Hand-over after the visit: tracked fire-fighting robot

The customer builds fire engines and equips works brigades at refineries, depots and tunnels. They want a remote-controlled tracked robot with a water cannon that can be raised, a smoke fan that also throws fine mist, and a dozer blade, so that nobody has to stand at the nozzle. They take 40 a year. Each brigade has its own couplings and radio, so these must change without touching the rest.

**Water and air**
- 80 L/s from two supply lines, DN80 Storz as standard, with 12 bar at the inlets. The inlets must never see more than 16 bar.
- A solid jet that reaches 50 m, changed to fog from the remote.
- 190 L/min of fine mist, with the jet or without it.
- 50,000 m³/h of air. The fan's inlet is guarded to ISO 13857.

**Aim**
- Full flow from 2.5 m above ground, on yards that slope up to 5°.
- Jet from 5° below level to 50° above.

**Driving**
- 5 km/h.
- The blade clears wreckage with a push of 25 kN.
- 2.5 hours at full power without refuelling.

**Size, ready for transport**
- 3.3 m long, 1.75 m wide, 2.2 m high.
- 3.6 t ready to work.

**Use**
- It works in radiant heat, smoke, grit and running water.
- It waits in the station on a 24 V charger with a DIN 14690 plug.
- A stop button within reach on each side.
- If it dies with the head down, the brigade must still be able to open it and tow it away.

The designer's answer:

## What the jet does to a 3 t machine

At 7 bar water leaves at √(2 × 700,000 / 1000) = 37 m/s, so 80 L/s pushes back with 3.0 kN. I allow 0.6 kN for the fan. That 3.6 kN acts as high as the nozzle stands and decides the layout more than any other load. The second load is the blade's 25 kN at ground level. I plan for 3.2 t at work: 2.9 t dry, and 0.3 t of oil, fuel, water and hoses.

## Getting the nozzle up, and powering it

| Question | Option | Verdict |
|---|---|---|
| Raising the head | Mast | The jet at 2.5 m is above the 2.2 m stowed limit, so the mast must telescope, with sliding faces in grit |
| | Single boom | Tilts the head with it; a 59° swing has to be added to the pitch range |
| | **Parallelogram** | Head keeps its angle; only pins and bushes |
| Energy | Battery | 55 kW × 2.5 h = 138 kWh, about 0.9 t at 0.15 kWh/kg; the machine passes 3.6 t |
| | **Diesel-hydraulic** | Engine 0.29 t, 45 L of fuel |
| Aiming sideways | Slewing ring | Two water hoses and the oil lines must twist with it |
| | **The tracks** | Nothing added, but the whole machine turns to aim |

The links are 1,640 mm long and move from −14° to 45°. This raises the jet's axis by 1.56 m, to 3.0 m. Stowed, the cradle's beam rests on two rubber pads on the deck.

## Keeping it on its tracks

Fully raised with a level jet, the reaction's moment is 3.6 × 3.0 = 10.8 kN m. The weight, 31.4 kN at an estimated 0.47 m ahead of the rear idler, holds 14.8 kN m, a ratio of 1.37. Inclinometers and a water pressure sensor let the controller keep 1.3. By estimate that allows 36° of lift on a 5° slope, 24° on 10° and 0°, with the links level, on 20°; beyond that the jet is shut off.

## Water through the pivots

A 100 mm stainless manifold joins both inlets and ties the two towers. From there a DN50 hose on each side rises to a swivel on the head's pivot axis. The water enters through hollow trunnions and meets in a tee on the barrel. The jet's line crosses the pivot axis, so its reaction hardly loads the pitch cylinders. Spherical plain bearings carry the head, and the swivels carry none of its weight.

Each hose passes 40 L/s through a 52 mm bore, which is 19 m/s. That is fast, and I estimate 5 bar lost between inlet and nozzle. Larger hoses would be stiffer and wider beside the links.

The nozzle is a ring gap of 8.5 mm round a baffle, 2,240 mm². At 37 m/s and a flow factor of 0.95 it passes 80 L/s. A sleeve slides 30 mm forward to gather the cone into a jet.

The main valve takes 5 s to close, and a relief valve on the manifold blows off through the belly. The mist ring has 18 nozzles of 12 L/min, fed from ahead of the main valve, so it works alone.

## Force needed, force available

| Axis | Needs | Has |
|---|---|---|
| Each track | 12.5 kN × 0.160 m = 2.0 kN m | 2.4 kN m rated, 2.9 peak |
| Lift | About 14 kN m: 0.5 t of head and cradle at 1.64 m, the links, and the jet at 60° | Two 63 mm cylinders at 160 bar: 2 × 50 kN × 0.26 m = 26 kN m at the top, the least of the travel |
| Pitch | About 1 kN m | Two 40/25 cylinders pulling: 2 × 12.3 kN × 0.246 m = 6.0 kN m at −10°, the shortest arm |
| Blade, on the ground | 25 kN × 0.23 m = 5.8 kN m, a pull of 25 kN | 63/35 cylinder: 2,155 mm² × 16 MPa = 34 kN |
| Fan | 65 N m at 2,400 rpm (estimate) | 26 cm³ at 210 bar and 90 %: 78 N m |

Every cylinder has a load-holding valve, and the track brakes are spring-applied. A lift cylinder at 180 bar pushes with 56 kN. On two 40 × 30 bushes that is 23 MPa.

## Forty a year: plate, tube and two castings

At this volume I avoid dies. Plate is laser-cut, and pin seats are bored in line after welding, because welding moves them. Only two shapes justify a pattern: the idler, at 160 a year, and the nose, which rounds from an octagon into the mouth.

| Pieces | Material | Process | What it asks of the shape |
|---|---|---|---|
| Hull sides, ribs, tower plates, cheeks | S355 | Laser, weld | Flat parts; seats finished later |
| Hull floor, hood, covers | S235 | Laser, bend or roll | One thickness per piece |
| Links | S355 hollow section | Saw, core drill | Bosses welded through |
| Pivot pins | 42CrMo4 | Turn, harden, grind | One pin for all 16 places |
| Sprocket, cutting edge | Wear steel 450 HB | Laser | Bolted on, so they can be replaced |
| Idler | Ductile iron | Sand cast, bore | Draft, stock on the hub |
| Nose | A356 | Sand cast, rout | 6 mm wall, faced lip |
| Drum, shroud | S235, 5052 | Laser, roll | Drum seam left open until its insides are in |
| Inlet bell | DC01 | Spin | Body of revolution |
| Water pipes, trunnions | Stainless 304 | Saw, turn, TIG | Coped joints |
| Nozzle, sleeve | 6061-T6 | Turn, hard anodise | Groove for the O-ring between them |

Bought: engine, pumps, valves, cylinders, final drives, rubber tracks, track rollers, tensioners, swivels, bearings, impeller, radio and lamps.

## Hoses, cables and heat

The head's oil hoses and cables leave the hull by a slot on each side, follow the lower links through guides, and have slack at each pin. The water hoses hang free outside the links, and a rod on each upper link fends them off. Six sprayers wet the hull, tracks and hoses. Their water first cools the oil in a second cooler, which drains itself when the pressure goes.

## Building it, and opening it when it is dead

The hull is welded with its towers. Blade and tracks come next, then valves, tanks and engine go in from above, and the cooler from behind, before the hood closes. Links and cradle are pinned on, and the head, built on a bench, is lowered between the cheeks.

The deck cover is split behind the stowed beam. Its main part slides out sideways under the links, so valves and pumps can be reached with the head down. A hand pump releases the brakes and the travel pump has a bypass for towing. Batteries come out by a hatch in the tail.

## Against the brief

| Target | Verdict |
|---|---|
| 80 L/s with 12 bar at the inlets | To be tested; the nozzle fits, but the 5 bar loss is an estimate without margin, and the rise to 3.0 m takes 0.25 bar more. The ring gap must grow to make this up |
| Inlets under 16 bar | To be tested; estimated peak 15 bar with 60 m of twin supply hose, when the relief valve passes 59 of its 60 L/s. Longer lines need a larger valve |
| 50 m throw | To be tested |
| Jet to fog by remote | To be tested; the sleeve has a remote drive and 30 mm of travel, but must not jam |
| 190 L/min mist, with or without jet | To be tested; 216 L/min with 7 bar at the nozzles, less by what valve and hoses lose. 190 takes 5.4 bar there; if they lose too much, larger nozzles |
| 50,000 m³/h | To be tested; it takes 26 m/s through the drum, which the impeller's curve has yet to show |
| ISO 13857 | Met: 17 mm slots, 131 mm to the impeller, 120 asked |
| 2.5 m at full flow on 5° | Met by estimate, 2.8 m at 36° of lift; confirm by weighing |
| −5° to 50° | Met, −10° to 60° |
| 5 km/h | Met, 5.6 km/h with 10 % oil leakage |
| 25 kN push | To be tested; rated torque gives 30 kN, but the ground must grip with 25 / 31.4 = 0.8 of the weight, doubtful in the wet. Ballast up to 3.6 t would lower that to 0.71 |
| 2.5 h | Met by estimate, 45 L usable at 15 L/h = 3.0 h |
| 3.3 × 1.75 × 2.2 m | Met, 3.00 × 1.56 × 1.99 m |
| 3.6 t | To be tested; estimate 3.2 t |
| Radiant heat | To be tested, once the buyer has named its strength and duration |
| Smoke, grit, running water | Not shown: the bearings of wheels and trunnions are sealed and the control box is IP67, but the belly has open drain holes 210 mm up. Wading depth and the air cleaner's life in soot must be settled |
| 24 V charger | Met, DIN 14690 socket in the tail |
| Stop buttons | Met, one on each tower, 1.11 m above ground |
| Opened and towed when dead | Opening met: the deck cover's top is at 684 mm, the stowed links above it at 697 or more. Towing open: brakes and pump are freed by hand, but a lowered blade needs a hand pump that isn't in the model yet |
| Site's own couplings and radio | Couplings met, they screw on G3. Radio open: it is a separate plugged case, but another make must offer the same CAN messages, two-channel stop and start contact |

Three weak spots stay open until the buyer says whether his sites allow them. Steep ground takes away lift height. Aiming sideways moves the machine. A pumper that gives only 10 bar gets about 73 L/s.

design.py (build123d, millimetres) builds the pieces and their assembly, and ends with product, the parts list, where each made piece names the folder of its shop programs. Its other words: bodies: what moves as one, the first standing still; joins: how the copies of a body hold; joints: a tree, each at 0 in the pose drawn; loops: pins that close a linkage; couples: gears, screws, belts and cables; rolls: how it runs on the floor; cables: drawn only; order: each copy with the way it comes from, and how far; show: about six seconds of the product at work; along: threaded on before the wire is fixed; yearly: how many are made in a year; spec: the ratings, loads, sizes and flows of such a product; drives: what moves each axis; tools: tool points with their payload. Part 1 of 6:

FILE: design.py
"""Tracked fire-fighting robot: a diesel-hydraulic carrier with a dozer blade and a lifting fan drum with water cannon.

x runs to the rear, z up; x = 0 is the middle of the tracks. Pairs (x, z) are places in the side view.
Links, cradle, head and blade have their origin on their own pivot."""

from functools import cache
from math import atan2, cos, degrees, dist, pi, radians, sin, tan

from build123d import *


SIDES, NAMES = (-1, 1), ("left", "right")  # left is the near side
LIFT, PITCH, BLADE_UP = 36, 44, 31
LIFT_RANGE, PITCH_RANGE, BLADE_RANGE = (-14, 45), (-10, 60), (0, 40)


def polar(r, angle, about=(0, 0)):
    return about[0] + r * cos(radians(angle)), about[1] + r * sin(radians(angle))


def raised(point, angle, about):
    """A point of a member that points to -x, after the member is raised about its pivot."""
    c, s = cos(radians(angle)), sin(radians(angle))
    return about[0] + point[0] * c + point[1] * s, about[1] - point[0] * s + point[1] * c


# Fasteners: across flats, head height, nut height; coarse pitch; clearance hole
HEXAGON = {6: (10, 4, 5.2), 8: (13, 5.3, 6.8), 10: (16, 6.4, 8.4), 12: (18, 7.5, 10.8), 16: (24, 10, 14.8)}
COARSE = {4: 0.7, 5: 0.8, 6: 1, 8: 1.25, 10: 1.5, 12: 1.75, 16: 2}
CLEAR = {4: 4.3, 5: 5.5, 6: 6.6, 8: 9, 10: 11, 12: 13.5, 16: 17.5}
SUNK_D, SUNK_H = 26.9, 7.44  # head of an ISO 10642 M12
WASHER, WASHER_SLEEVE, NOSE_HOLE = (6.4, 22, 1.6), 11, 15  # flanged sleeve M6; the nose floats 2 each way on it as it warms
NYLOC = {8: 9.2, 10: 11.4, 12: 14.4, 16: 19.6}  # height of a nylon-insert nut
NECK_D, NECK_L, NECK_PITCH = 20, 14, 1.5  # M20 x 1.5 of lamps, cameras, switches, unions and plugs
SOCKET_D, SOCKET_L, SOCKET_HOLE, SOCKET_SPIGOT = 35, 16, 25, 4  # weld-on socket for that thread
AXLE_TAP, POST_TAP, BAFFLE_TAP, SLEEVE_TAP = 28, 18, 24, 12  # depths of blind threads
BEARING_PRESS, BUSH_PRESS = 0.02, 0.07  # interference of a bearing in an N7 seat and of a wrapped bush in an H7 seat
WELD_GAP, STOCK_GAP = 0.4, 1.6  # on the whole size, round what is welded into a hole: if turned or sized; if a long tube as sold, which lies on the hole's lower edge
EDGE_BREAK, BREAK_FROM = 0.3, 45  # on cut edges that a hand meets; round holes under this diameter only lose their burr
HOSE_WAY, CABLE_WAY, LIP, LIP_T = 86, 20, 3, 1.5  # holes for grommets; reach and thickness of a grommet's lips

# Tracks
TRACK_Y, TRACK_W, TRACK_LINKS = 600, 300, 49
CARCASS, TREAD_H, GUIDE_H, GUIDE_IN, GUIDE_OUT = 25, 20, 26, 22, 50
WHEEL_R, PITCH_R, TEETH, SPROCKET_T = 145, 160.4, 12, 20  # 12 teeth at 84 pitch
IDLER_Z = WHEEL_R + CARCASS + TREAD_H
FRONT_IDLER, REAR_IDLER, SPROCKET = (-736, IDLER_Z), (730, IDLER_Z), (525, 468)
ROLLER_D, ROLLER_L, ROLLER_WAIST, ROLLER_GAP, ROLLER_COLLAR = 110, 190, 54, 108, 64
ROLLERS = [(-340 + 255 * i, CARCASS + TREAD_H + ROLLER_D / 2) for i in range(4)]
BEARING_ID, BEARING_OD, BEARING_W, AXLE_D, AXLE_ROOM = 30, 62, 25, 35, 48  # sealed spherical roller bearing 2206
SPACER_D, END_FLOAT = 40, 0.2  # between bearing and wall
IDLER_L, IDLER_HUB, IDLER_RIM, IDLER_FLANGE, IDLER_WEB = 140, 84, 92, 34, 22
FRAME_IN, YOKE_IN, FRAME_T, FRAME_TOP = 216, 190, 10, 335  # between the walls, and between the yoke's sides
SHIM_T, SHIM_TAB, SHIM_RING_D = 1, 36, 42  # the axles go in with 2 to spare; shims of 0.5 to 1.5 fill what welding and paint leave of it
AXLE_L, IDLER_AXLE_L = FRAME_IN - 2 * SHIM_T, YOKE_IN - 2 * SHIM_T
FRAME_LINE = [(-775, 120), (-715, 65), (790, 65), (845, 130), (845, 235), (770, FRAME_TOP), (-490, FRAME_TOP), (-775, 262)]
HATCH, HATCH_SCREWS = (24, 203), 82
SCRAPER_BOLT, SCRAPER_T = (718, 104), 12
SADDLE, SADDLE_LEAN = BEARING_ID + 0.3, -45  # the idlers' axles lie in saddles; the rear ones open away from track pull and ground
YOKE_T, YOKE_HEAD_T, YOKE_H, YOKE_BACK, YOKE_NOSE = 12, 25, 80, 160, 24
RAIL_L, RAIL_W, RAIL_T, RAIL_X = 200, 12, 12, -660
ABUTMENT_X, ABUTMENT_T, TENSIONER_BOLTS = -24, 20, 64
TENSIONER_X = FRONT_IDLER[0] + YOKE_BACK + YOKE_HEAD_T
MOUNTS = [(-370, 272), (600, 272)]
MOUNT_T, MOUNT_BOLTS, STUB = 20, [(x, z) for x in (-95, 95) for z in (-27, 27)], (120, 80, 8)
MOUNT_DOWEL, DOWEL_D, DOWEL_L = (MOUNT_BOLTS[0][0], 0), 12, 30
DRIVE_PILOT, DRIVE_PCD, DRIVE_FLANGE, DRIVE_BOLTS, DRIVE_SPLIT = 165, 192, 218, 8, 110
DRIVE_RING = [polar(DRIVE_PCD / 2, 360 * (i + 0.5) / DRIVE_BOLTS) for i in range(DRIVE_BOLTS)]

# Hull and covers
HULL_Y, SIDE_T, FLOOR_T, FLOOR_R = 430, 12, 10, 15
INSIDE_Y = HULL_Y - SIDE_T
BELLY, DECK, DECK_T, NOSE_X, TAIL_X = 210, 680, 10, -780, 1360
FLOOR_Z = BELLY + FLOOR_T
HULL_LINE = [(NOSE_X, DECK - DECK_T), (-810, 420), (-690, BELLY), (1240, BELLY), (TAIL_X, 330), (TAIL_X, DECK - DECK_T)]
OPENING_X, OPENING_Y, DECK_BOLT_Y = (-640, 1230), 385, 405
COVER_X, COVER_T, COVER_Y, COVER_BOLTS, PAD_X, PAD_H = -670, 4, 425, (-400, -110, 180), -625, 30
COVER_SEAM, COVER_GAP, LEDGE_W = -520, 3, 40  # the seam lies behind the stowed cradle's beam
HOSE_SLOT, NOSE_PORT_D, HAND_HOLE = (945, 615, 140, 86, 20), 64, 130  # x, z, length, height and corner of the slot
BELLY_DRAINS, BELLY_DRAIN_D, TANK_DRAIN_X, PLUG_WAY = (-648, 290, 750, 1100), 25, -170, 50
RIB_T, RIB_H, RIB_KNEE = 20, 50, (30, 100)
LASHING = (-657, 600)
LAMP_Y, LAMP_DOWN, CAMERA_Y = 300, 70, 170
TAIL_Y, TAIL_DOWN = 365, 170  # lamps, camera, charging socket and sprayer stand beside the battery hatch
BAY_DOWN, BAY_MOUTH, BAY_LAP = 160, (566, 250, 15), 30  # the opening in the tail
BAY_BOLTS = [(y, s * (BAY_MOUTH[1] + BAY_LAP) / 2) for y in (-270, 0, 270) for s in SIDES]
SIDE_SPRAYER, DECK_SPRAYER = (-700, 480), (-720, 230)  # x and z over the track; x and y on the deck
HOOD_X, HOOD_Y, HOOD_TOP, HOOD_T, HOOD_R, HOOD_LEAN = 225, 385, 1355, 2.5, 30, 17.5
HOOD_BOLTS, HOOP_T, HOOP_W, LINTEL = (300, 620, 940, 1260), 8, 36, 60
PANEL_H, DOOR_H = 700, HOOD_TOP - HOOD_T - DECK - 1
PANEL_SCREWS = [(s * 362, h) for s in SIDES for h in (50, 340, 630)]
VENT, VENT_SCREWS, VENT_T = (620, 843), [(x, z) for x in (-120, 120) for z in (-75, 75)], 2
ISOLATOR = (240, 185)  # on the hood's front: to the left, up the slope
BRACKET_T, BRACKET_SCREWS = 4, [(235, 68), (275, 68)]  # in the near side of the hood: up the slope, behind it
BROW, HOOD_CAMERA, HOOD_LAMPS = 98, (0, 650), [(s * 250, 645) for s in SIDES]  # they look over the raised blade
RACK_DEPTH, RACK_T, RACK_SPAN, BOX, RADIO, RELAY = 100, 4, (360, 600), (0, 480), (275, 480), (-275, 480)  # behind the front panel
AIR_SLOT, AIR_PITCH = 11, 16  # 0.24 m2 in and 0.20 m2 out: 100 Pa at the engine's 1.2 m3/s
LID_X, LID_SIZE, LID_LAP, LID_KNOBS = 910, (870, 670), (25, 45), [(x, y) for x in (-300, 300) for y in (-315, 315)]
CLINCH_HOLE, BULKHEAD_T, BULKHEAD_GAP, BULKHEAD_SCREWS = 8.75, 2, 3, [(y, z) for y in (-250, 250) for z in (38, 565)]
BULKHEAD_HOLE = 7  # ISO 273 coarse for M6: it takes up the scatter of the cooler's tapped holes

# Towers and lift
PLATE_T, FORK = 12, 84  # every pivot: two plates and the room between them
LINK_Y = HULL_Y + FORK + PLATE_T + FORK / 2
INNER_Y, OUTER_Y, FACE_Y = LINK_Y - (FORK + PLATE_T) / 2, LINK_Y + (FORK + PLATE_T) / 2, LINK_Y + FORK / 2 + PLATE_T
PIN_D, PIN_L, PIN_HEAD, PIN_HEAD_T, PIN_SCREW_R, PIN_HOLE, PIN_PLAY = 40, 112, 80, 8, 31, 40.25, 0.04
PIN_LEAD = 1  # chamfer at both mouths of a pin's seat
BOSS_D, BOSS_HOLE, BOSS_L, BUSH_OD, BUSH_L = 80, 80.25, FORK - 1, 44, 40
LOWER_PIVOT, PIN_STEP, RAM_FOOT = (1050, 1160), (60, 260), (940, 845)
UPPER_PIVOT = (LOWER_PIVOT[0] + PIN_STEP[0], LOWER_PIVOT[1] + PIN_STEP[1])
TOWER_TOP, TOWER_BACK, WEB_T = 1640, 1248, 8
TOWER_LINE = [(745, 720), (1020, 235), (1175, 255), (1250, 330), (1235, 610), (1105, 725), (TOWER_BACK, 1015), (TOWER_BACK, TOWER_TOP), (1105, TOWER_TOP), (1025, 1500), (880, 915)]
TOWER_WEB, TOWER_GUARD, TOWER_GUSSET = ((1236, 1040), (1236, TOWER_TOP - WEB_T)), ((772, 712), (1028, 260)), ((1215, 330), (1215, 590))
TOWER_BRACE = ((860, 620), (1215, 1000))  # between the plates, through the neck: it takes the lift's side load down to the foot
TOWER_PORT = (1095, 1292)  # for the hoses
STOP_BUTTON, BEACON, BEACON_Y, BEACON_WIRE = (1181, 1113), (1095, 1275), 700, (1185, 1215)
STAY_X, STAY_H, AERIAL, AERIAL_Y = 1222, 140, (1190, 1615), 464
GUIDE_T, GUIDE_Z, GUIDE_WINDOW = 6, 21, (62, 30, 8)  # of the hose guides on the lower links
LINK_L, LINK_END, LOWER_BOX, UPPER_BOX = 1640, 55, (70, 140, 6), (60, 100, 5)  # hollow sections: width, height, wall
RAM_LUG, LINK_GUIDES, SENSOR_X, CAP_T = (-710, -105), (-330, -850, -1370), -200, 4
FENDER_X, FENDER_D, FENDER_H = -1060, 25, 190
LIFT_RAM = (63, 35, 330, 550)  # bore, rod, stroke, closed length
RAM_EYE_W, RAM_EYE_D, RAM_VALVE_X = FORK - 2, 64, 300
LIFT_EYE_W, EYE_BUSH_L = LOWER_BOX[0] - 2, 30  # each eye is a cross tube with two bushes: 56 kN give 23 MPa on them and 41 in its wall

# Cradle, from its lower pin
CRADLE = raised((-LINK_L, 0), LIFT, LOWER_PIVOT)
TRUNNION, LIFTING_EYE, PITCH_FOOT, BEAM_AT, BEAM = (185, 685), (228, 833), (-180, 0), (-85, 0), (100, 100, 6)
CHEEK_LINE = [(-155, -50), (70, -50), (143, 245), (232, 486), (300, 750), (240, 895), (180, 850), (90, 690), (-33, 374), (-133, 162)]
CHEEK_TOE = [(-155, -50), (-133, 162), (-215, 40), (-215, -50)]
CHEEK_WEB, CHEEK_WEB_T, CHEEK_PORT = ((-135, -40), (45, 520)), 20, (28, 132)
HEAD = (CRADLE[0] + TRUNNION[0], CRADLE[1] + TRUNNION[1])
SWIVEL_D, SWIVEL_IN, SWIVEL_OUT, SWIVEL_FLANGE, SWIVEL_FLANGE_T, SWIVEL_LEAN = 120, 461, 665, 180, 10, 15
SWIVEL_BOLTS = [polar(75, 45 + 90 * i) for i in range(4)]
JOURNAL_D, BALL_D, BALL_W, RACE_D, RACE_W = 70, 92, 49, 105, 40  # spherical plain bearing GE 70, ISO 12240-1: it takes up what welding leaves out of line
JOINT_D, JOINT_ROOM, JOINT_THREAD, JOINT_COLLAR = 88, 98, 20, (78, 12)  # the water swivel, and the bore that it lies free in
TORQUE_ARM, TORQUE_ARM_T, BUFFER, BUFFER_STUD = 115, 10, (30, 25), 23
JOINT_FLANGE, JOINT_FLANGE_T, JOINT_SCREWS = 116, 14, [(x, y) for x in (-42, 42) for y in (-21, 21)]  # outside the housing; a key passes the elbow to each screw
JOINT_BORE, JOINT_SPIGOT, JOINT_SEAL, JOINT_FACE = 66, 24, (60, 8), FACE_Y + BUFFER[1]  # the seal: O-ring bore, and place from the spigot's tip
PITCH_RAM, PITCH_LEVER, PITCH_Y, STUD_D, STUD_L, STUD_BOSS = (40, 25, 375, 527), (-300, -110), 470.5, 20, 21, (40, 33)
STUD_SUNK, STUD_THREAD, STUD_SPIGOT = 29, 22, 30  # over half the shoulder lies in an H7 bore and takes the bending, 185 MPa at most
PITCH_EYE, EYE_BALL, EYE_RACE = (50, 17), (29, 20), (35, 12)  # diameters and widths: the eye, and its spherical plain bearing GE 20, ISO 12240-1 series W

# Water
MANIFOLD, MANIFOLD_D, MANIFOLD_WALL, RISER_LEAN, RISER_SPAN = (1075, 510), 100, 4, 27, (37, 226)
RISER_D, RISER_MOUTH, RISER_CONE = 70, 62, (20, 115)  # its bore narrows gently to the hose's
MANIFOLD_OUT, INLET_SPIGOT_L, INLET_RELIEF, GAUGE_Y = 8, 22, (118, 14), -290  # the inlet's foot clears both seams and seals beyond them
PIPE_D, PIPE_BORE, NIPPLE_L, NIPPLE_THREAD, ELBOW_R, HOSE_END = 60, 52, 50, 26, 76, (76, 128)  # M60 x 2 on DN50 pipe
INLET_ROWS = [(-138, 8, 8), (-90, 38, 36), (0, 84, 56), (70, 120, 64), (120, 132, 66), (165, 122, 66), (205, 84, 60)]  # x, half height, half width
INLET_OUT, INLET_SCREWS, INLET_FOOT, COUPLING_L, HOSE_TAIL_L = 70, [(-85, 0), (100, -85), (100, 85)], 30, 45, 100
BRANCH_Y, BRANCH_WAY = 260, (sin(radians(RISER_LEAN)), 0, -cos(radians(RISER_LEAN)))  # cooling water leaves at the lowest point
GAUGE_WAY = (cos(radians(RISER_LEAN)), 0, sin(radians(RISER_LEAN)))
RELIEF_Y, RELIEF_WAY, RELIEF_OUTLET = -340, tuple(-c for c in GAUGE_WAY), (50, 85)  # its stub lies level, so that it drains; the outlet: ahead of the seat, below the axis

# Head, from the trunnion
DRUM_R, DRUM_T, DRUM_X = 415, 3, (-1056, 430)
DRUM_IN = DRUM_R - DRUM_T
BAND_X, BAND_W, BAND_T, BAND_ARC = -265, 20, 3, 164
RING_R, RING_T, RING_SCREWS = 442, 10, [polar(430, 15 + 30 * i) for i in range(12)]
SHROUD_A, SHROUD_R, SHROUD_T, SHROUD_X = 500, 150, 2, (-858, 465)  # half width of the octagon, corner radius
SHROUD_EDGE, SHROUD_WINDOW = [(-858, -200), (-115, -75)], (-750, 5, 200, 140)
WINDOW_T, WINDOW_SCREWS = 4, [(s * 85, 120) for s in SIDES]
NOSE_T, NOSE_LIP = 6, 8  # wall and faced lip; cast in aluminium, as it stands nearest the fire
NOSE_ROWS = [(DRUM_X[0] - RING_T - NOSE_LIP, 458, 430), (-1000, 477, 300), (-930, 492, 200), (-860, SHROUD_A, SHROUD_R)]  # x, half width, corner radius
POST_D, POST_L, POST_FOOT, POST_SPIGOT, POST_IN = 25, SHROUD_A - SHROUD_T - DRUM_R, (45, 4), 20, DRUM_T + 1
POSTS = [(x, s * a) for a, row in ((45, (-760, -215, 330)), (90, (-560, 330))) for x in row for s in SIDES]  # x, angle from the top
BELL_T, BELL_R, BELL_LINE = 2, 8, [(DRUM_IN, 0), (448, 0), (492, 70)]
GUARD_T, GUARD_R, GUARD_POST = 4, 482, 65  # the guard lies in the mouth of the bell
DRUM_PORT, DRUM_PORT_D = (130, 122), 56  # x, angle from the top, for the hoses
TRUNNION_D, TRUNNION_Y, TRUNNION_BORE = 90, (385, 457, 508), 54  # inner end, shoulder, outer end
JOURNAL_Y = sum(TRUNNION_Y[1:]) / 2
SEAL_CORD, SEAL_GROOVE, NOZZLE_SEAL = 3.5, 5, (90, 145)  # O-ring bore and place
CROSS_D, CROSS_WALL, CROSS_IN = 80, 4, 32
CROSS_BORE = CROSS_D - 2 * CROSS_WALL
BARREL_D, BARREL_WALL, BARREL_X, BARREL_END_L, BARREL_BORE, BARREL_CAP_T = 100, 4, (-845, 60), 70, 84, 6
SHUTOFF_X, SHUTOFF_L, SHUTOFF_LEAN, FLANGE_D, FLANGE_T, FLANGE_BACK = -300, 52, 45, 220, 20, 5  # wafer valve between slip-on flanges DN100 PN16, EN 1092-1
FLANGE_BOLTS = [polar(90, 45 * (i + 0.5)) for i in range(8)]
SPIGOT_L, SPIGOT_SEAL, BARREL_THREAD = 16, 6.5, 30  # on the barrel's end: spigot, its O-ring from the tip, thread
NOZZLE_L, NOZZLE_D, NOZZLE_HUB, NOZZLE_HUB_L, NOZZLE_THREAD, NOZZLE_SEAT, VANE_T = 175, 96, 120, 70, 21, 55, 15
NOZZLE_X, SPANNER_HOLE = BARREL_X[0] - BARREL_END_L + NOZZLE_SEAT - VANE_T, (8, 5, 45)  # diameter, depth and place of the holes for a hook spanner
NOZZLE_THROAT, NOZZLE_MOUTH, BAFFLE_D, BAFFLE_L, BAFFLE_STEM, BAFFLE_RIM = 70, 90, 78, 132, 24, 6  # a ring gap of 8.5, 2240 mm2: 80 L/s at 7 bar
SLEEVE_L, SLEEVE_TRAVEL, SLEEVE_ARM_T, SLEEVE_SCREWS = 90, 30, 8, [polar(54, 45 + 90 * i) for i in range(4)]
SLEEVE_AT = NOZZLE_L + SLEEVE_TRAVEL - SLEEVE_L  # forward; drawn back it is flush with the mouth
SPIDER_X, SPIDER_T, ACTUATOR_Z, ACTUATOR_BOLT_Y, HEAD_CAMERA_Z, HEAD_LAMP_Y, HEAD_SENSOR_Z = -800, 6, 105, 28, -130, 140, 230
MIST_D, MIST_WALL, MIST_X, MIST_NOZZLES, MIST_VALVE_X, MIST_FEED = 30, 4, -1048, 18, -140, 140
MIST_THREAD, MIST_SOCKET_D, MIST_HOLE = 33, 50, 40  # M33 x 2 of the mist valve
MIST_R, MIST_ARC = DRUM_IN - (MIST_D + WELD_GAP) / 2, 359.9  # the butt is welded shut
FEED_BAR, FEED_L, FEED_PORT, FEED_BORE, FEED_DRILLED = 35, 42, 24, 16, 24  # elbow block inside the ring; its union stands 40 clear of the drum
MOUNT_X, MOTOR_PLATE_T, MOTOR_D, MOTOR_BOLTS, VANE_L = 260, 10, 98, [polar(63, 45 + 90 * i) for i in range(4)], 150
FAN_X, FAN_R, FAN_HUB, FAN_BLADES, FAN_SHAFT, KEY = 310, 405, (130, 70), 9, 30, (8, 7, 50)

# Blade, from its pivot, as it stands on the ground
BLADE_PIVOT, BLADE_W, ARM_Y, ARM_T = (-800, 240), 1400, 300, 20
BOARD_CENTRE, BOARD_R, BOARD_T, BOARD_ARC, BOARD_TAIL = (-975, 58), 420, 8, (-30, 9), 70
EDGE_W, EDGE_T, EDGE_BOLT_AT, EDGE_BOLTS = 90, 12, 36, [200 * i for i in range(-3, 4)]
EDGE_TOP, EDGE_LAND, EDGE_BEVEL = 2, 6, 35  # the bevel is ground on half the thickness only
BLADE_BEAM_AT, BLADE_BEAM = (-470, -90), (120, 120, 6)
BLADE_EYE, NOSE_EYE, BLADE_RAM = (-303, -77), (-812, 712), (63, 35, 200, 426)
BLADE_END_LINE = [(-450, 160), (-395, 60), (-394, -175), (-470, -205)]
ARM_LINE = [(-490, 85), (-380, 15), (-30, 66), (62, 56), (62, -45), (-55, -160), (-170, -185), (-394, -180)]
RIB_LINE = [(-490, 85), (-380, 10), (-245, -45), (-245, -115), (-394, -188)]

# Machinery
BEARER, BEARER_PAD, BEARER_X, BEARER_HOLES = (80, 40, 5), (50, 150, 15), (-590, 220, 360, 940), (220, 310)
BEARER_TOP = FLOOR_Z + BEARER[1] + BEARER_PAD[2]
ENGINE, ENGINE_MOUNT, ENGINE_MOUNT_T, ENGINE_STUD, ENGINE_FOOT_T, ENGINE_TOP = (310, 490), (64, 40), 6, 32, 12, 520
PUMP_PILOT, PUMP_BOLT_Y, PUMP_L, PUMP_FLANGE_T = 101.6, 73, 330, 18  # SAE B
GEAR_PILOT, GEAR_BOLT_Y, GEAR_L = 82.5, 53, 170  # SAE A
CAN_X, CAN_R, CAN_BOLTS, CLEANER_Y, SILENCER_Y = (300, 680), 85, (275, 705), -150, 265
CAN_Z = ENGINE[1] + ENGINE_TOP + CAN_R + 12
TAILPIPE, TAILPIPE_WAY = (323, CAN_Z - DECK), 86  # 18 round the pipe, which moves 10 with the engine's mounts on their snubbers
TANK_Y, TANK_W, TANK_T, TANK_TOP, TANK_FOOT, TANK_FLOOR, TANK_NECK, NECK_SUNK = 265, 224, 3, 590, 35, 10, 225, 15
TANK_X = (BEARER_X[0] + TANK_FOOT, BEARER_X[1] - TANK_FOOT)
TANK_FLANGE, TANK_FLANGE_T, TANK_MOUTH, TANK_SCREWS, SUCTION = 150, 12, 96, [polar(62, 45 + 90 * i) for i in range(4)], (110, 345)
PICKUP_L = TANK_TOP + TANK_FLANGE_T - (BEARER_TOP + TANK_FLOOR + TANK_T) - 10  # it ends 10 above the floor
TANK_BAFFLE, LEVEL_SWITCH = (105, 160, 285), (-240, 490)  # a baffle: from the tank's middle, width, height
BATTERY = (175, 242, 190)  # size L2, EN 50342-2
BATTERY_AT = (1226, (BATTERY[1] + RAIL_W + 1) / 2)
STRAP_W, STRAP_T, STRAP_FOOT, STRAP_PAD, PAD_SQUEEZE = 50, 3, 16, 4, 0.4
SHELF_X, SHELF_W, SHELF_Z, SHELF_T, SHELF_BAR, FENCE_X, FENCE_H = 1110, 560, 390, 6, 25, 1116, 30
SHELF_BOLT_X, SHELF_BOLT_Y, SHELF_END = (1165, 1310), 265, TAIL_X - FLOOR_T
SHELF_BOLTS = [(x, s * SHELF_BOLT_Y) for x in SHELF_BOLT_X for s in SIDES]
TRAY_X, TRAY_L, TRAY_W, TRAY_H, TRAY_T, VALVE_BOLTS = -385, 220, 240, 120, 4, [(x, y) for x in (-80, 80) for y in (-95, 95)]
TRAY_BOLTS = [(s * (TRAY_L / 2 + 24), y) for s in SIDES for y in (-90, 90)]
EXCHANGER_X, EXCHANGER_BOLT_Y, BONNET_Y, BONNET_BOSS, DRAIN = 1180, 140, 205, 12, (-TAIL_Y, 385)
COOLER_X, COOLER_BOLT_Y, COOLER_EAR, COOLER_STAYS, CUSHION = 1290, 305, 8, [(s * 220, 635) for s in SIDES], (40, 15, 24)  # a rubber cushion: diameter, height, neck
STAY_FACE = TAIL_X - HOOD_T - HOOP_T - CUSHION[1] - COOLER_X
COOLER_HALF, ENGINE_FAN, COWL_R = 45, (897, 470), 262  # 16 round the tips of the fan, which moves 8.5 with the engine's mounts on their snubbers
BOX_SIZE, BOX_WALL, BOX_BOLTS, OUTLETS = (360, 220, 70), 4, [(x, y) for x in (-165, 165) for y in (-60, 60)], [144 - 32 * i for i in range(10)]
LID_SCREWS = [(x, y) for x in (-170, 170) for y in (-100, 100)]
BOARD_SIZE, BOARD_UP, BOARD_Z, BOARD_SCREWS = (312, 130, 1.6), 25, 14, [(x, y) for x in (-130, 0, 130) for y in (-40, 59)]
PLUG_WAYS, PLUG_IN = {1: 2, 3: 4, 4: 5, 5: 4, 6: 5, 7: 4, 8: 2, 9: 4, 10: 3}, 9  # Micro-Fit 3.0 headers by outlet: pairs of pins, first row from the edge
RADIO_BOLTS = [(0, -55), (0, 55)]
JUNCTION_D, JUNCTION_H, SIDE_JUNCTION, HEAD_JUNCTION_Y = 90, 40, (1200, 590), 270


# ---------------------------------------------------------------- modelling aids
def holes(points, d):
    """Round holes in the sketch at hand."""
    with Locations(*points):
        Circle(d / 2, mode=Mode.SUBTRACT)


def tube_hole(point, d):
    """Wide enough for a tube as sold, which is in its place when it lies on the lower edge; in the sketch at hand."""
    holes([(point[0], point[1] + STOCK_GAP / 2)], d + STOCK_GAP)


def outline(points, r=0, mode=Mode.ADD):
    """A polygon with rounded corners in the sketch at hand."""
    with BuildSketch(mode=Mode.PRIVATE) as shape:
        Polygon(*points, align=None)
        if r:
            fillet(shape.vertices(), r)
    add(shape.sketch, mode=mode)


def about(centre, points):
    return [(centre[0] + x, centre[1] + y) for x, y in points]


def pin_screws(points):
    """The two M8 that hold the head of a pivot pin."""
    holes([(x + s * PIN_SCREW_R, z) for x, z in points for s in SIDES], 8)


def pin_seats(points):
    """Bored in line after welding, with a lead-in on both faces; in the plate at hand."""
    mouth = [(0, PLATE_T / 2), (PIN_HOLE + 2 * PIN_LEAD, PLATE_T / 2), (PIN_HOLE, PLATE_T / 2 - PIN_LEAD)]
    seat = turned(mouth + [(d, -z) for d, z in reversed(mouth)])
    with Locations(*[(x, 0, z) for x, z in points]):
        add(seat, rotation=(90, 0, 0), mode=Mode.SUBTRACT)


def break_edges(sheet, size, holes_from=BREAK_FROM):
    """Chamfers outline, windows and holes on both sides of the sheet at hand; size 0 leaves them square, as they are cut."""
    if not size:
        return
    faces, beside, rims, sides = sheet.faces(), {}, [], set()
    for face in faces:
        for edge in face.edges():
            beside.setdefault(edge, []).append(face)
    for _ in SIDES:
        side = [max((face for face in faces if face not in sides), key=lambda face: face.area)]
        for face in side:  # a side runs on through its bends
            for edge in face.edges():
                for other in (f for f in beside[edge] if f not in side):
                    angle = other.normal_at(edge @ 0.5).get_angle(face.normal_at(edge @ 0.5))
                    if angle < 2:
                        side.append(other)
                    elif angle > 60 and not (edge.is_closed and edge.length < pi * holes_from):
                        rims.append(edge)
        sides.update(side)
    chamfer(rims, size)


def slot_room(slot, t, size):
    """What a slot takes out of a sheet between z = 0 and t, with a chamfer at both mouths."""
    with BuildPart(mode=Mode.PRIVATE) as room:
        extrude(slot, t, dir=(0, 0, 1))
        if size:
            with BuildSketch():
                add(slot)
                offset(amount=size)
            extrude(amount=size, taper=45)
            mirror(about=Plane.XY.offset(t / 2))
    return room.part


def bent(path, t, r):
    """Section of a bent sheet: path is one face, the metal lies to its left; r is the inside radius, or one for each bend."""
    points = [Vector(*p) for p in path]
    ways = [(b - a).normalized() for a, b in zip(points, points[1:])]
    lefts = [Vector(-w.Y, w.X) for w in ways]
    mitres = [lefts[0], *((m + n) / (1 + m.dot(n)) for m, n in zip(lefts, lefts[1:])), lefts[-1]]
    other = [p + m * t for p, m in zip(points, mitres)]
    radii = r if isinstance(r, tuple) else (r,) * len(path)
    with BuildSketch(mode=Mode.PRIVATE) as section:
        Polygon(*points, *reversed(other), align=None)
        for p, q, u, v, inside in zip(points[1:], other[1:], ways, ways[1:], radii):
            outer, inner = (p, q) if u.cross(v).Z > 0 else (q, p)
            fillet(section.vertices().sort_by_distance(outer)[0], inside + t)
            fillet(section.vertices().sort_by_distance(inner)[0], inside)
    return section.sketch


def hat(width, height, foot, t):
    """Section of a top hat that stands on y = 0; width and height are inside."""
    w = width / 2
    return bent([(-w - foot, 0), (-w, 0), (-w, height), (w, height), (w, 0), (w + foot, 0)], t, t)


def round_bar(a, b, d, mode=Mode.ADD):
    """A cylinder from a to b, in the part at hand."""
    add(Solid.make_cylinder(d / 2, dist(a, b), Plane(a, z_dir=Vector(b) - Vector(a))), mode=mode)


def bore(a, b, d):
    round_bar(a, b, d, Mode.SUBTRACT)


def block(low, high, r=0, mode=Mode.ADD):
    """A box between two corners with its edges rounded, in the part at hand."""
    box = Solid.make_box(*(b - a for a, b in zip(low, high)), Plane(low))
    add(box.fillet(r, box.edges()) if r else box, mode=mode)


def turned(profile):
    """A body of revolution about z, from (diameter, z) corners."""
    with BuildPart(mode=Mode.PRIVATE) as body:
        with BuildSketch(Plane.XZ):
            Polygon(*[(d / 2, z) for d, z in profile], align=None)
        revolve(axis=Axis.Z)
    return body.part


def tapped_end(d, depth, z, way):
    """Profile corners of a blind tapped hole in the face at z, from the drill's point outward."""
    core, drilled = round(d - COARSE[d], 1), depth + 4 * COARSE[d]
    return [(0, z + way * (drilled + core / 2 / tan(radians(70)))), (core, z + way * drilled), (core, z + way * depth), (d, z + way * depth), (d, z)]


def box_tube(size, length):
    """Rectangular hollow section along z, about its middle."""
    w, h, wall = size
    with BuildPart(mode=Mode.PRIVATE) as tube:
        with BuildSketch():
            RectangleRounded(w, h, 2 * wall)
            RectangleRounded(w - 2 * wall, h - 2 * wall, wall, mode=Mode.SUBTRACT)
        extrude(amount=length / 2, both=True)
    return tube.part


def flat_bar(length, width, t):
    """A strip along x from the origin."""
    with BuildPart() as bar:
        with BuildSketch():
            Rectangle(length, width, align=(Align.MIN, Align.CENTER))
        extrude(amount=t / 2, both=True)
    return bar.part


# ---------------------------------------------------------------- track units
def make_frame_wall(edge=EDGE_BREAK):
    with BuildPart() as wall:
        with BuildSketch(Plane.XZ):
            outline(FRAME_LINE, 40)
            holes([*ROLLERS, REAR_IDLER], CLEAR[16])
            holes([SCRAPER_BOLT], CLEAR[12])
            holes([HATCH], 56)  # reaches the tensioner's grease valve
            holes(about(HATCH, [(s * HATCH_SCREWS / 2, 0) for s in SIDES]), 8)
        extrude(amount=FRAME_T / 2, both=True)
        break_edges(wall, edge)
    return wall.part


def make_frame_top(edge=EDGE_BREAK):
    front, rear = FRAME_LINE[6][0] + 10, FRAME_LINE[5][0] - 25
    with BuildPart() as top:
        with BuildSketch():
            with Locations((front, 0)):
                Rectangle(rear - front, FRAME_IN, align=(Align.MIN, Align.CENTER))
            with Locations((rear, 0)):
                RectangleRounded(2 * (rear - SPROCKET[0] + 130), 2 * GUIDE_OUT + 12, 20, mode=Mode.SUBTRACT)  # sprocket and idler pass
        extrude(amount=-FRAME_T)
        break_edges(top, edge)
    return top.part


def make_abutment():
    """The cross wall that the tensioner pushes against."""
    with BuildPart() as wall:
        with BuildSketch(Plane.YZ):
            with Locations((0, -55)):
                Rectangle(FRAME_IN, FRAME_TOP - FRAME_T - IDLER_Z + 55, align=(Align.CENTER, Align.MIN))
            holes([(0, 0)], 32)
            holes([(s * TENSIONER_BOLTS / 2, 0) for s in SIDES], CLEAR[10])
        extrude(amount=ABUTMENT_T)
    return wall.part


def make_yoke_rail():
    with BuildPart() as rail:
        Box(RAIL_L, RAIL_W, RAIL_T)
    return rail.part


def make_mount_stub():
    return box_tube(STUB, TRACK_Y - FRAME_IN / 2 - FRAME_T - HULL_Y - MOUNT_T)


def make_mount_flange():
    with BuildPart() as flange:
        with BuildSketch(Plane.XZ):
            RectangleRounded(240, 104, 12)
            RectangleRounded(STUB[0] - 30, STUB[1] - 30, 10, mode=Mode.SUBTRACT)
            holes(MOUNT_BOLTS, 16)
            holes([MOUNT_DOWEL], DOWEL_D)
        extrude(amount=MOUNT_T / 2, both=True)
    return flange.part


def make_tensioner_hatch():
    with BuildPart() as hatch:
        with BuildSketch(Plane.XZ):
            RectangleRounded(HATCH_SCREWS + 32, 76, 16)
            holes([(s * HATCH_SCREWS / 2, 0) for s in SIDES], CLEAR[8])
        extrude(amount=COVER_T / 2, both=True)
    return hatch.part


def saddle(angle):
    """An open seat for the end of an axle, in the sketch at hand."""
    with Locations(polar(50, angle)):
        SlotCenterToCenter(100, SADDLE, rotation=angle, mode=Mode.SUBTRACT)


def make_idler_scraper():
    """Welded inside the frame wall, where its bolt places it: it carries the rear axle and keeps mud off the idler's hub."""
    bolt = (SCRAPER_BOLT[0] - REAR_IDLER[0], SCRAPER_BOLT[1] - REAR_IDLER[1])
    with BuildPart() as scraper:
        with BuildSketch(Plane.XZ):
            outline([(-45, 45), (-55, -115), (45, -115), (45, 45)], 15)
            saddle(SADDLE_LEAN)
            holes([bolt], 12)
        extrude(amount=SCRAPER_T / 2, both=True)
    return scraper.part


def make_yoke_saddle():
    """Welded inside the yoke: the track's pull holds the front axle in it, and the screw only keeps it there."""
    with BuildPart() as seat:
        with BuildSketch(Plane.XZ):
            with Locations((6 - YOKE_NOSE, 0)):
                RectangleRounded(90, YOKE_H - 16, 4, align=(Align.MIN, Align.CENTER))
            saddle(180)
        extrude(amount=SCRAPER_T / 2, both=True)
    return seat.part


def make_yoke_side():
    """Slides between the rails; z = 0 is its inner face."""
    with BuildPart() as side:
        with BuildSketch():
            with Locations((-YOKE_NOSE, 0)):
                RectangleRounded(YOKE_NOSE + YOKE_BACK + YOKE_HEAD_T, YOKE_H, 4, align=(Align.MIN, Align.CENTER))
        extrude(amount=YOKE_T)
        with Locations((0, 0, YOKE_T)):
            CounterSinkHole(CLEAR[12] / 2, SUNK_D / 2, YOKE_T, 90)
    return side.part


def make_yoke_head():
    with BuildPart() as head:
        with BuildSketch(Plane.YZ):
            Rectangle(YOKE_IN, YOKE_H - 10)
            holes([(0, 0)], CLEAR[12])
        extrude(amount=YOKE_HEAD_T)
    return head.part


def bearing_bore(half):
    """Profile corners of a wheel's bore: a bearing seat (N7) with its lead-in at each end."""
    seat = BEARING_OD - BEARING_PRESS
    end = [(seat + 2, half), (seat, half - 1), (seat, half - BEARING_W), (AXLE_ROOM, half - BEARING_W)]
    return end + [(d, -z) for d, z in reversed(end)]


def idler_outside(half):
    """Half profile from the parting: flange between the guide lugs, shoulder on their tips, web and hub; all with draft."""
    shoulder = 2 * (WHEEL_R - GUIDE_H - 1)
    return [(2 * WHEEL_R, 0), (2 * WHEEL_R - 1.5, IDLER_FLANGE / 2), (shoulder, IDLER_FLANGE / 2 + 2), (shoulder - 2, IDLER_RIM / 2), (shoulder - 30, IDLER_RIM / 2),
            (shoulder - 44, IDLER_WEB / 2), (IDLER_HUB + 12, IDLER_WEB / 2 + 2), (IDLER_HUB, half)]


def idler_blank(half):
    """The casting, with its hub reaching to half."""
    side = [(d / 2, z) for d, z in idler_outside(half)]
    with BuildPart() as blank:
        with BuildSketch(Plane.XZ) as section:
            Polygon(*side, (0, half), (0, -half), *[(r, -z) for r, z in reversed(side[1:])], align=None)
            fillet([v for v in section.vertices() if 1 < abs(v.Y) < half - 1], 5)
        revolve(axis=Axis.Z)
    return blank.part


IDLER_STOCK = 4  # on each face of the hub


def make_idler():
    half = IDLER_L / 2
    with BuildPart() as idler:
        add(idler_blank(half + IDLER_STOCK))
        Cylinder(WHEEL_R + 1, IDLER_L, mode=Mode.INTERSECT)
        add(turned([(0, half), *bearing_bore(half), (0, -half)]), mode=Mode.SUBTRACT)
    return idler.part


def axle(length, wheel, thread):
    """Stands still in the frame: two h6 seats with shoulders, and a tapped hole in each end."""
    half, shoulder, seat = length / 2, wheel / 2 - BEARING_W, BEARING_ID - 0.01
    end = [*tapped_end(thread, AXLE_TAP, half, -1), (seat - 2, half), (seat, half - 1), (seat, shoulder), (AXLE_D, shoulder)]
    return turned(end + [(d, -z) for d, z in reversed(end)])


def make_front_axle():
    return axle(IDLER_AXLE_L, IDLER_L, 12)


def make_rear_axle():
    return axle(AXLE_L, IDLER_L, 16)


SPACER_L = [(gap - IDLER_L) / 2 - SCRAPER_T - SHIM_T - END_FLOAT for gap in (YOKE_IN, FRAME_IN)]  # front, rear


def spacer(length):
    """Takes a bearing's side thrust from its inner ring, through a shim ring, to the saddle."""
    inside = BEARING_ID + 0.2
    return turned([(inside + 1, 0), (SPACER_D, 0), (SPACER_D, length), (inside, length), (inside, 0.5)])


def make_yoke_spacer():
    return spacer(SPACER_L[0])


def make_idler_spacer():
    return spacer(SPACER_L[1])


def make_roller_shim():
    """Slid in beside the axle by its tab; the bolt passes through it."""
    with BuildPart() as shim:
        with BuildSketch() as face:
            Circle(ROLLER_COLLAR / 2 - 2)
            Rectangle(SHIM_TAB + 8, 16, align=(Align.MIN, Align.CENTER))
            fillet(face.vertices(), 3)
            holes([(0, 0)], CLEAR[16])
        extrude(amount=SHIM_T)
    return shim.part


def make_idler_shim():
    """Slid in by the saddle's mouth."""
    with BuildPart() as shim:
        with BuildSketch():
            with Locations((SHIM_TAB / 4, 0)):
                SlotCenterToCenter(SHIM_TAB / 2, BEARING_ID - 0.5)
            holes([(0, 0)], CLEAR[16])
        extrude(amount=SHIM_T)
    return shim.part


def make_sprocket():
    """Tooth 1 points along +x; it reaches between the steel cores of the track."""
    with BuildPart() as sprocket:
        with BuildSketch() as face:
            Circle(WHEEL_R)
            with PolarLocations(WHEEL_R, TEETH):
                outline([(-8, -23), (22, -8), (22, 8), (-8, 23)])
            fillet(face.vertices(), 5)
            holes([(0, 0)], DRIVE_PILOT + 0.4)
            holes(DRIVE_RING, CLEAR[12])
        extrude(amount=SPROCKET_T / 2, both=True)
    return sprocket.part


# ---------------------------------------------------------------- hull
def wall_place(k, down, y):
    """A place on the outside of the nose (k = 0) or the tail (k = -1), z pointing out."""
    top, below = HULL_LINE[k], HULL_LINE[1 if k == 0 else -2]
    way = Vector(below[0] - top[0], 0, below[1] - top[1]).normalized()
    return Location(Plane(Vector(top[0], y, top[1]) + way * down, x_dir=(0, 1, 0), z_dir=way.cross(Vector(0, -1 if k == 0 else 1, 0))))


LAMP_PLACES = [wall_place(k, LAMP_DOWN, s * y) for k, y in ((0, LAMP_Y), (-1, TAIL_Y)) for s in SIDES]
CAMERA_PLACES = [wall_place(0, LAMP_DOWN, CAMERA_Y), wall_place(-1, TAIL_DOWN, -TAIL_Y)]
NOSE_PORT = wall_place(0, 170, -120)  # the blade's hoses
NOSE_JUNCTION = wall_place(0, 180, 130)
NOSE_SENSOR, NOSE_SPRAYER = wall_place(0, 180, 330), wall_place(0, 170, -260)
DRAIN_PLACE = wall_place(-1, DECK - DECK_T - DRAIN[1], DRAIN[0])
BAY_PLACE, CHARGER_PLACE = wall_place(-1, BAY_DOWN, 0), wall_place(-1, TAIL_DOWN, TAIL_Y)
BONNETS = [(EXCHANGER_X, s * BONNET_Y) for s in SIDES]
SPILL = (MANIFOLD[0] - RISER_SPAN[1] - RELIEF_OUTLET[0], RELIEF_Y)  # the relief valve blows off through the belly


def make_hull_floor(edge=EDGE_BREAK):
    """Nose, belly and tail in one bent plate."""
    belly = [(about((TRAY_X, 0), TRAY_BOLTS), 8), ([(EXCHANGER_X, s * EXCHANGER_BOLT_Y) for s in SIDES], CLEAR[8]), ([(x, 0) for x in BELLY_DRAINS], BELLY_DRAIN_D),
             ([(TANK_DRAIN_X, s * TANK_Y) for s in SIDES] + BONNETS, PLUG_WAY), ([SPILL], HOSE_WAY)]
    with BuildPart() as floor:
        extrude(Plane.XZ * bent(HULL_LINE, FLOOR_T, FLOOR_R), INSIDE_Y, both=True)
        with Locations(*LAMP_PLACES, *CAMERA_PLACES, DRAIN_PLACE, NOSE_SPRAYER, CHARGER_PLACE):
            Hole(NECK_D / 2, FLOOR_T)
        with BuildSketch(BAY_PLACE):
            RectangleRounded(*BAY_MOUTH)
            with Locations(*BAY_BOLTS):
                Circle(4)
        extrude(amount=-FLOOR_T, mode=Mode.SUBTRACT)
        with Locations(NOSE_JUNCTION):
            Hole(4, FLOOR_T)
        with Locations(NOSE_SENSOR):
            Hole(6, FLOOR_T)
        with Locations(NOSE_PORT):
            Hole(NOSE_PORT_D / 2, FLOOR_T)
        for points, d in belly:
            with Locations(*[(x, y, FLOOR_Z) for x, y in points]):
                Hole(d / 2, FLOOR_T)
        break_edges(floor, edge, holes_from=0)
    return floor.part


def make_hull_side(edge=EDGE_BREAK):
    with BuildPart() as side:
        with BuildSketch(Plane.XZ) as face:
            outline(HULL_LINE)
            fillet([v for v in face.vertices() if v.Y < DECK - DECK_T - 1], FLOOR_R + FLOOR_T)
            holes([SPROCKET], DRIVE_PILOT + 0.4)
            holes(about(SPROCKET, DRIVE_RING), CLEAR[12])
            holes([p for mount in MOUNTS for p in about(mount, MOUNT_BOLTS)], CLEAR[16])
            tube_hole(MANIFOLD, MANIFOLD_D)
            holes([SIDE_JUNCTION], 8)
            holes([SIDE_SPRAYER], NECK_D)
            holes(about(MOUNT_DOWEL, MOUNTS), DOWEL_D)
            with Locations(HOSE_SLOT[:2]):
                RectangleRounded(*HOSE_SLOT[2:], mode=Mode.SUBTRACT)
        extrude(amount=SIDE_T / 2, both=True)
        break_edges(side, edge)
    return side.part


def make_deck_frame(edge=EDGE_BREAK):
    with BuildPart() as frame:
        with BuildSketch():
            outline([(NOSE_X, -HULL_Y), (TAIL_X, -HULL_Y), (TAIL_X, HULL_Y), (NOSE_X, HULL_Y)], 3)
            outline([(OPENING_X[0], -OPENING_Y), (OPENING_X[1], -OPENING_Y), (OPENING_X[1], OPENING_Y), (OPENING_X[0], OPENING_Y)], 20, Mode.SUBTRACT)
            holes([(x, s * DECK_BOLT_Y) for x in (PAD_X, *COVER_BOLTS, *HOOD_BOLTS) for s in SIDES], 8)
            holes([(COOLER_X, s * COOLER_BOLT_Y) for s in SIDES], 10)
            holes([(DECK_SPRAYER[0], s * DECK_SPRAYER[1]) for s in SIDES], NECK_D)
        extrude(amount=-DECK_T)
        break_edges(frame, edge)
    return frame.part


def make_bearer():
    """Cross member on the floor, under tanks and engine."""
    with BuildPart() as bearer:
        add(box_tube(BEARER, 2 * INSIDE_Y), rotation=(90, 0, 0))
        bore((0, 0, 0), (BEARER[0], 0, 0), 8)  # vent
    return bearer.part


def make_bearer_pad():
    with BuildPart() as pad:
        with BuildSketch():
            RectangleRounded(*BEARER_PAD[:2], 8)
            holes([(0, y - TANK_Y) for y in BEARER_HOLES], 12)
        extrude(amount=-BEARER_PAD[2])
    return pad.part


def make_hull_rib():
    """Takes the moment of a track frame's mount into the floor."""
    reach, high = RIB_KNEE
    side = [(INSIDE_Y - reach, RIB_H), (INSIDE_Y - reach + 10, high), (INSIDE_Y, high), (INSIDE_Y, 0)]
    with BuildPart() as rib:
        with BuildSketch(Plane.YZ) as face:
            outline(side + [(-y, z) for y, z in reversed(side)])
            fillet([v for v in face.vertices() if abs(v.Y - RIB_H) < 1], 15)
            holes([(0, 0)], 24)  # lets water pass
        extrude(amount=RIB_T / 2, both=True)
    return rib.part


def make_battery_hatch(edge=EDGE_BREAK):
    """Closes the tail."""
    w, h, r = BAY_MOUTH
    with BuildPart() as hatch:
        with BuildSketch():
            RectangleRounded(w + 2 * BAY_LAP, h + 2 * BAY_LAP, r)
            holes(BAY_BOLTS, CLEAR[8])
        extrude(amount=COVER_T)
        break_edges(hatch, edge)
    return hatch.part


def make_blade_lug():
    chin_top, chin_foot = HULL_LINE[1], HULL_LINE[2]
    on_chin = [(chin_top[0] + (chin_foot[0] - chin_top[0]) * f, chin_top[1] + (chin_foot[1] - chin_top[1]) * f) for f in (0.1, 0.93)]
    with BuildPart() as lug:
        with BuildSketch(Plane.XZ) as face:
            outline([on_chin[0], *about(BLADE_PIVOT, [(-60, 30), (-45, -50), (30, -55)]), on_chin[1]])
            fillet(face.vertices().sort_by_distance(BLADE_PIVOT)[:3], 35)
            pin_screws([BLADE_PIVOT])
        extrude(amount=PLATE_T / 2, both=True)
        pin_seats([BLADE_PIVOT])
    return lug.part


def make_nose_lug():
    foot = wall_place(0, 150, 0).position
    with BuildPart() as lug:
        with BuildSketch(Plane.XZ) as face:
            outline([(foot.X, foot.Z), HULL_LINE[0], (NOSE_X, DECK), (NOSE_X + 85, DECK), *about(NOSE_EYE, [(35, 48), (-50, 48), (-55, -40)])])
            fillet([v for v in face.vertices() if v.X < NOSE_EYE[0] - 40 or v.Y > NOSE_EYE[1]], 40)
            pin_screws([NOSE_EYE])
        extrude(amount=PLATE_T / 2, both=True)
        pin_seats([NOSE_EYE])
    return lug.part


def tower_face():
    with BuildSketch(mode=Mode.PRIVATE) as face:
        outline(TOWER_LINE, 20)
        tube_hole(MANIFOLD, MANIFOLD_D)
    return face.sketch

def make_tower_outer(edge=EDGE_BREAK):
    with BuildPart() as plate:
        with BuildSketch(Plane.XZ):
            add(tower_face())
            pin_screws([LOWER_PIVOT, RAM_FOOT])
            holes(about(MANIFOLD, INLET_SCREWS), 10)
            holes([STOP_BUTTON], NECK_D)
            holes([BEACON_WIRE], CABLE_WAY)
        extrude(amount=PLATE_T / 2, both=True)
        pin_seats([LOWER_PIVOT, UPPER_PIVOT, RAM_FOOT])
        break_edges(plate, edge)
    return plate.part


def make_tower_inner(edge=EDGE_BREAK):
    with BuildPart() as plate:
        with BuildSketch(Plane.XZ):
            add(tower_face())
            pin_screws([UPPER_PIVOT])  # this pin goes in and is greased from inside, clear of the beacon
            holes([TOWER_PORT], HOSE_WAY)
            holes([STOP_BUTTON, BEACON_WIRE], CABLE_WAY)
        extrude(amount=PLATE_T / 2, both=True)
        pin_seats([LOWER_PIVOT, UPPER_PIVOT, RAM_FOOT])
        break_edges(plate, edge)
    return plate.part


def make_tower_web():
    return flat_bar(dist(*TOWER_WEB), FORK, WEB_T)


def make_tower_guard():
    return flat_bar(dist(*TOWER_GUARD), FORK, WEB_T)


def make_tower_gusset():
    return flat_bar(dist(*TOWER_GUSSET), FORK, WEB_T)


def make_tower_brace():
    return flat_bar(dist(*TOWER_BRACE), FORK, WEB_T)


def make_tower_cap():
    front, rear = TOWER_LINE[8][0] + 15, TOWER_WEB[0][0] + WEB_T / 2
    with BuildPart() as cap:
        with BuildSketch():
            with Locations((front, 0)):
                Rectangle(rear - front, FORK, align=(Align.MIN, Align.CENTER))
        extrude(amount=-WEB_T)
    return cap.part


def shelf(reach, width):
    """Welded on at y = -reach; an M20 neck screws in at the origin."""
    with BuildPart() as plate:
        with BuildSketch() as face:
            with Locations((0, -reach)):
                Rectangle(width, reach + width / 2, align=(Align.CENTER, Align.MIN))
            fillet(face.vertices().group_by(Axis.Y)[-1], 0.4 * width)
            holes([(0, 0)], NECK_D)
        extrude(amount=-WEB_T)
    return plate.part


def make_beacon_shelf():
    return shelf(BEACON_Y - FACE_Y, 110)


def make_aerial_shelf():
    return shelf(HULL_Y + FORK - AERIAL_Y, 60)


def make_hose_stay():
    with BuildPart() as stay:
        with BuildSketch(Plane.YZ) as face:
            Rectangle(36, STAY_H, align=(Align.CENTER, Align.MIN))
            with Locations((0, STAY_H)):
                Circle(HOSE_WAY / 2 + 12)
            fillet([v for v in face.vertices() if 1 < v.Y < STAY_H - 1], 20)
            holes([(0, STAY_H)], HOSE_WAY)
        extrude(amount=PLATE_T / 2, both=True)
    return stay.part


def make_manifold():
    """Joins the two inlets and ties the towers; z is the way of the risers."""
    ends = [(0, s * (FACE_Y + MANIFOLD_OUT), 0) for s in SIDES]
    with BuildPart() as pipe:
        round_bar(*ends, MANIFOLD_D)
        bore(*ends, MANIFOLD_D - 2 * MANIFOLD_WALL)
        for s in SIDES:
            bore((0, s * LINK_Y, 0), (0, s * LINK_Y, MANIFOLD_D), RISER_MOUTH)
        for y, way, d in ((BRANCH_Y, BRANCH_WAY, SOCKET_HOLE), (GAUGE_Y, GAUGE_WAY, SOCKET_HOLE), (RELIEF_Y, RELIEF_WAY, RISER_MOUTH)):
            bore((0, y, 0), Vector(0, y, 0) + Vector(way) * MANIFOLD_D, d)
    return pipe.part


def sealed_spigot(tip):
    """Butt-welded to a 100 tube at z = 0; it ends in a spigot with the groove of an O-ring."""
    d, groove, half = NOZZLE_D - 0.06, NOZZLE_SEAL[0], SEAL_GROOVE / 2
    shoulder, at = tip - SPIGOT_L, tip - SPIGOT_SEAL
    return turned([(BARREL_BORE, 0), (BARREL_D, 0), (BARREL_D, shoulder - 2), (d, shoulder), (d, at - half), (groove, at - half), (groove, at + half), (d, at + half), (d, tip - 1), (d - 2, tip), (BARREL_BORE, tip)])


def make_inlet_spigot():
    """Pilot and seal of the inlet."""
    return sealed_spigot(INLET_SPIGOT_L)


def riser_body():
    """Welded at z = 0, M60 x 2 at the other end."""
    length = RISER_SPAN[1] - RISER_SPAN[0]
    neck = length - NIPPLE_THREAD - 8
    return turned([(RISER_MOUTH, 0), (RISER_D, 0), (RISER_D, neck - 10), (PIPE_D, neck), (PIPE_D, length - 1.5), (PIPE_D - 3, length), (PIPE_BORE, length), (PIPE_BORE, RISER_CONE[1]), (RISER_MOUTH, RISER_CONE[0])])


def make_riser():
    with BuildPart() as riser:
        add(riser_body())
        bore(*[(s * PIPE_D, 0, -RISER_SPAN[0]) for s in SIDES], MANIFOLD_D)  # coped to the manifold
    return riser.part


def nipple(d, inside):
    """Welded at z = 0, with a thread of pitch 2 at the other end."""
    return turned([(inside, 0), (d, 0), (d, NIPPLE_L - 1.5), (d - 3, NIPPLE_L), (inside, NIPPLE_L)])


def make_pipe_nipple():
    return nipple(PIPE_D, PIPE_BORE)


def make_suction_boss():
    """The strainer's element passes through it."""
    return nipple(BARREL_D, BARREL_BORE)


def make_swivel_spigot():
    """Welded to the elbow at z = 0. It is pushed straight into the swivel, and seals there by an O-ring."""
    d, groove, half, shoulder = JOINT_BORE - 0.06, JOINT_SEAL[0], SEAL_GROOVE / 2, SWIVEL_OUT - JOINT_FACE
    tip = shoulder + JOINT_SPIGOT
    at = tip - JOINT_SEAL[1]
    return turned([(PIPE_BORE, 0), (PIPE_D, 0), (PIPE_D, shoulder), (d, shoulder), (d, at - half), (groove, at - half), (groove, at + half), (d, at + half), (d, tip - 1), (d - 2, tip), (PIPE_BORE, tip)])


def weld_socket(thread, hole, d):
    """Its spigot lies in the wall's hole, its shoulder on z = 0."""
    spigot = hole - WELD_GAP
    return turned([(thread, -SOCKET_SPIGOT), (spigot - 1, -SOCKET_SPIGOT), (spigot, 0.5 - SOCKET_SPIGOT), (spigot, 0), (d, 0), (d, SOCKET_L - 1), (d - 2, SOCKET_L), (thread, SOCKET_L)])


def make_pipe_socket():
    return weld_socket(NECK_D, SOCKET_HOLE, SOCKET_D)


def make_mist_socket():
    return weld_socket(MIST_THREAD, MIST_HOLE, MIST_SOCKET_D)


# ---------------------------------------------------------------- covers
RACK_SCREWS = about(BOX, BOX_BOLTS) + about(RADIO, RADIO_BOLTS) + about(RELAY, RADIO_BOLTS)
PANEL_AT = Location(Plane((HOOD_X, 0, DECK), x_dir=(0, -1, 0), z_dir=(-cos(radians(HOOD_LEAN)), 0, sin(radians(HOOD_LEAN)))))
BRACKET_PLACES = [PANEL_AT * Pos(HOOD_Y, up, -behind) * Rot(0, 90, 0) for up, behind in BRACKET_SCREWS]


def deck_plate(front, rear, bolts):
    """In the sketch at hand."""
    outline([(front, -COVER_Y), (rear, -COVER_Y), (rear, COVER_Y), (front, COVER_Y)], 15)
    holes([(x, s * DECK_BOLT_Y) for x in bolts for s in SIDES], CLEAR[8])


def make_front_cover(edge=EDGE_BREAK):
    """Stays on, under the stowing pads."""
    with BuildPart() as cover:
        with BuildSketch():
            deck_plate(COVER_X, COVER_SEAM, [PAD_X])
        extrude(amount=COVER_T)
        break_edges(cover, edge)
    return cover.part


def make_cover_ledge():
    """Welded under the front cover: it closes the seam and carries the deck cover's edge."""
    with BuildPart() as ledge:
        Box(LEDGE_W, 2 * (OPENING_Y - COVER_GAP), COVER_T)
    return ledge.part


FILLERS = [(sum(TANK_X) / 2 + s * TANK_NECK, s * TANK_Y) for s in SIDES]


def make_deck_cover(edge=EDGE_BREAK):
    """With the head stowed and the engine dead it still slides out sideways, under the links, once its screws and plugs are out."""
    with BuildPart() as cover:
        with BuildSketch():
            deck_plate(COVER_SEAM + COVER_GAP, HOOD_X - COVER_GAP, COVER_BOLTS)
            holes(FILLERS, HAND_HOLE)
        extrude(amount=COVER_T)
        break_edges(cover, edge)
    return cover.part


def make_hood(edge=EDGE_BREAK):
    inside, height = HOOD_Y - HOOD_T, HOOD_TOP - DECK - HOOD_T
    shoulder = HOOD_TOP - HOOD_T - HOOD_R
    slope = lambda z: (HOOD_X + (z - DECK) * tan(radians(HOOD_LEAN)), z)
    foot, brow = slope(DECK + 8), slope(shoulder - HOOD_T)
    section = bent([(-COVER_Y, 0), (-inside, 0), (-inside, height), (inside, height), (inside, 0), (COVER_Y, 0)], HOOD_T, (3, HOOD_R, HOOD_R, 3))
    with BuildPart() as hood:
        extrude(Plane.YZ.offset(HOOD_X).shift_origin((HOOD_X, 0, DECK)) * section, TAIL_X - HOOD_X, dir=(1, 0, 0))
        with BuildSketch(Plane.XZ):
            outline([(0, DECK), (foot[0], DECK), foot, brow, (brow[0], HOOD_TOP), (0, HOOD_TOP)])
            with Locations(VENT):
                RectangleRounded(200, 120, 10)
            with Locations(*about(VENT, VENT_SCREWS)):
                Circle(CLINCH_HOLE / 2)  # clinch nuts M6
        extrude(amount=HULL_Y, both=True, mode=Mode.SUBTRACT)
        with Locations(*[(x, s * DECK_BOLT_Y, DECK + HOOD_T) for x in HOOD_BOLTS for s in SIDES]):
            Hole(CLEAR[8] / 2, HOOD_T)
        with Locations(*BRACKET_PLACES):
            Hole(CLEAR[8] / 2, HOOD_T)
        with BuildSketch(Plane((LID_X, 0, HOOD_TOP))):
            RectangleRounded(*(size - 2 * lap for size, lap in zip(LID_SIZE, LID_LAP)), 30)
            with Locations(*LID_KNOBS):
                Circle(CLINCH_HOLE / 2)
        extrude(amount=-HOOD_T, mode=Mode.SUBTRACT)
        break_edges(hood, edge)
    return hood.part


def make_hood_lid(edge=EDGE_BREAK):
    """Comes off by hand, for coolant, engine oil and air cleaner."""
    with BuildPart() as lid:
        with BuildSketch():
            RectangleRounded(*LID_SIZE, 40)
            holes(LID_KNOBS, CLEAR[6])
        extrude(amount=VENT_T)
        break_edges(lid, edge)
    return lid.part


def hood_section(low, high, gap=0):
    """What fills the hood's mouth, in the sketch at hand."""
    half = HOOD_Y - HOOD_T - gap
    with BuildSketch(mode=Mode.PRIVATE) as face:
        Polygon((-half, low), (half, low), (half, high), (-half, high), align=None)
        fillet(face.vertices().group_by(Axis.Y)[-1], HOOD_R + 3)
    add(face.sketch)
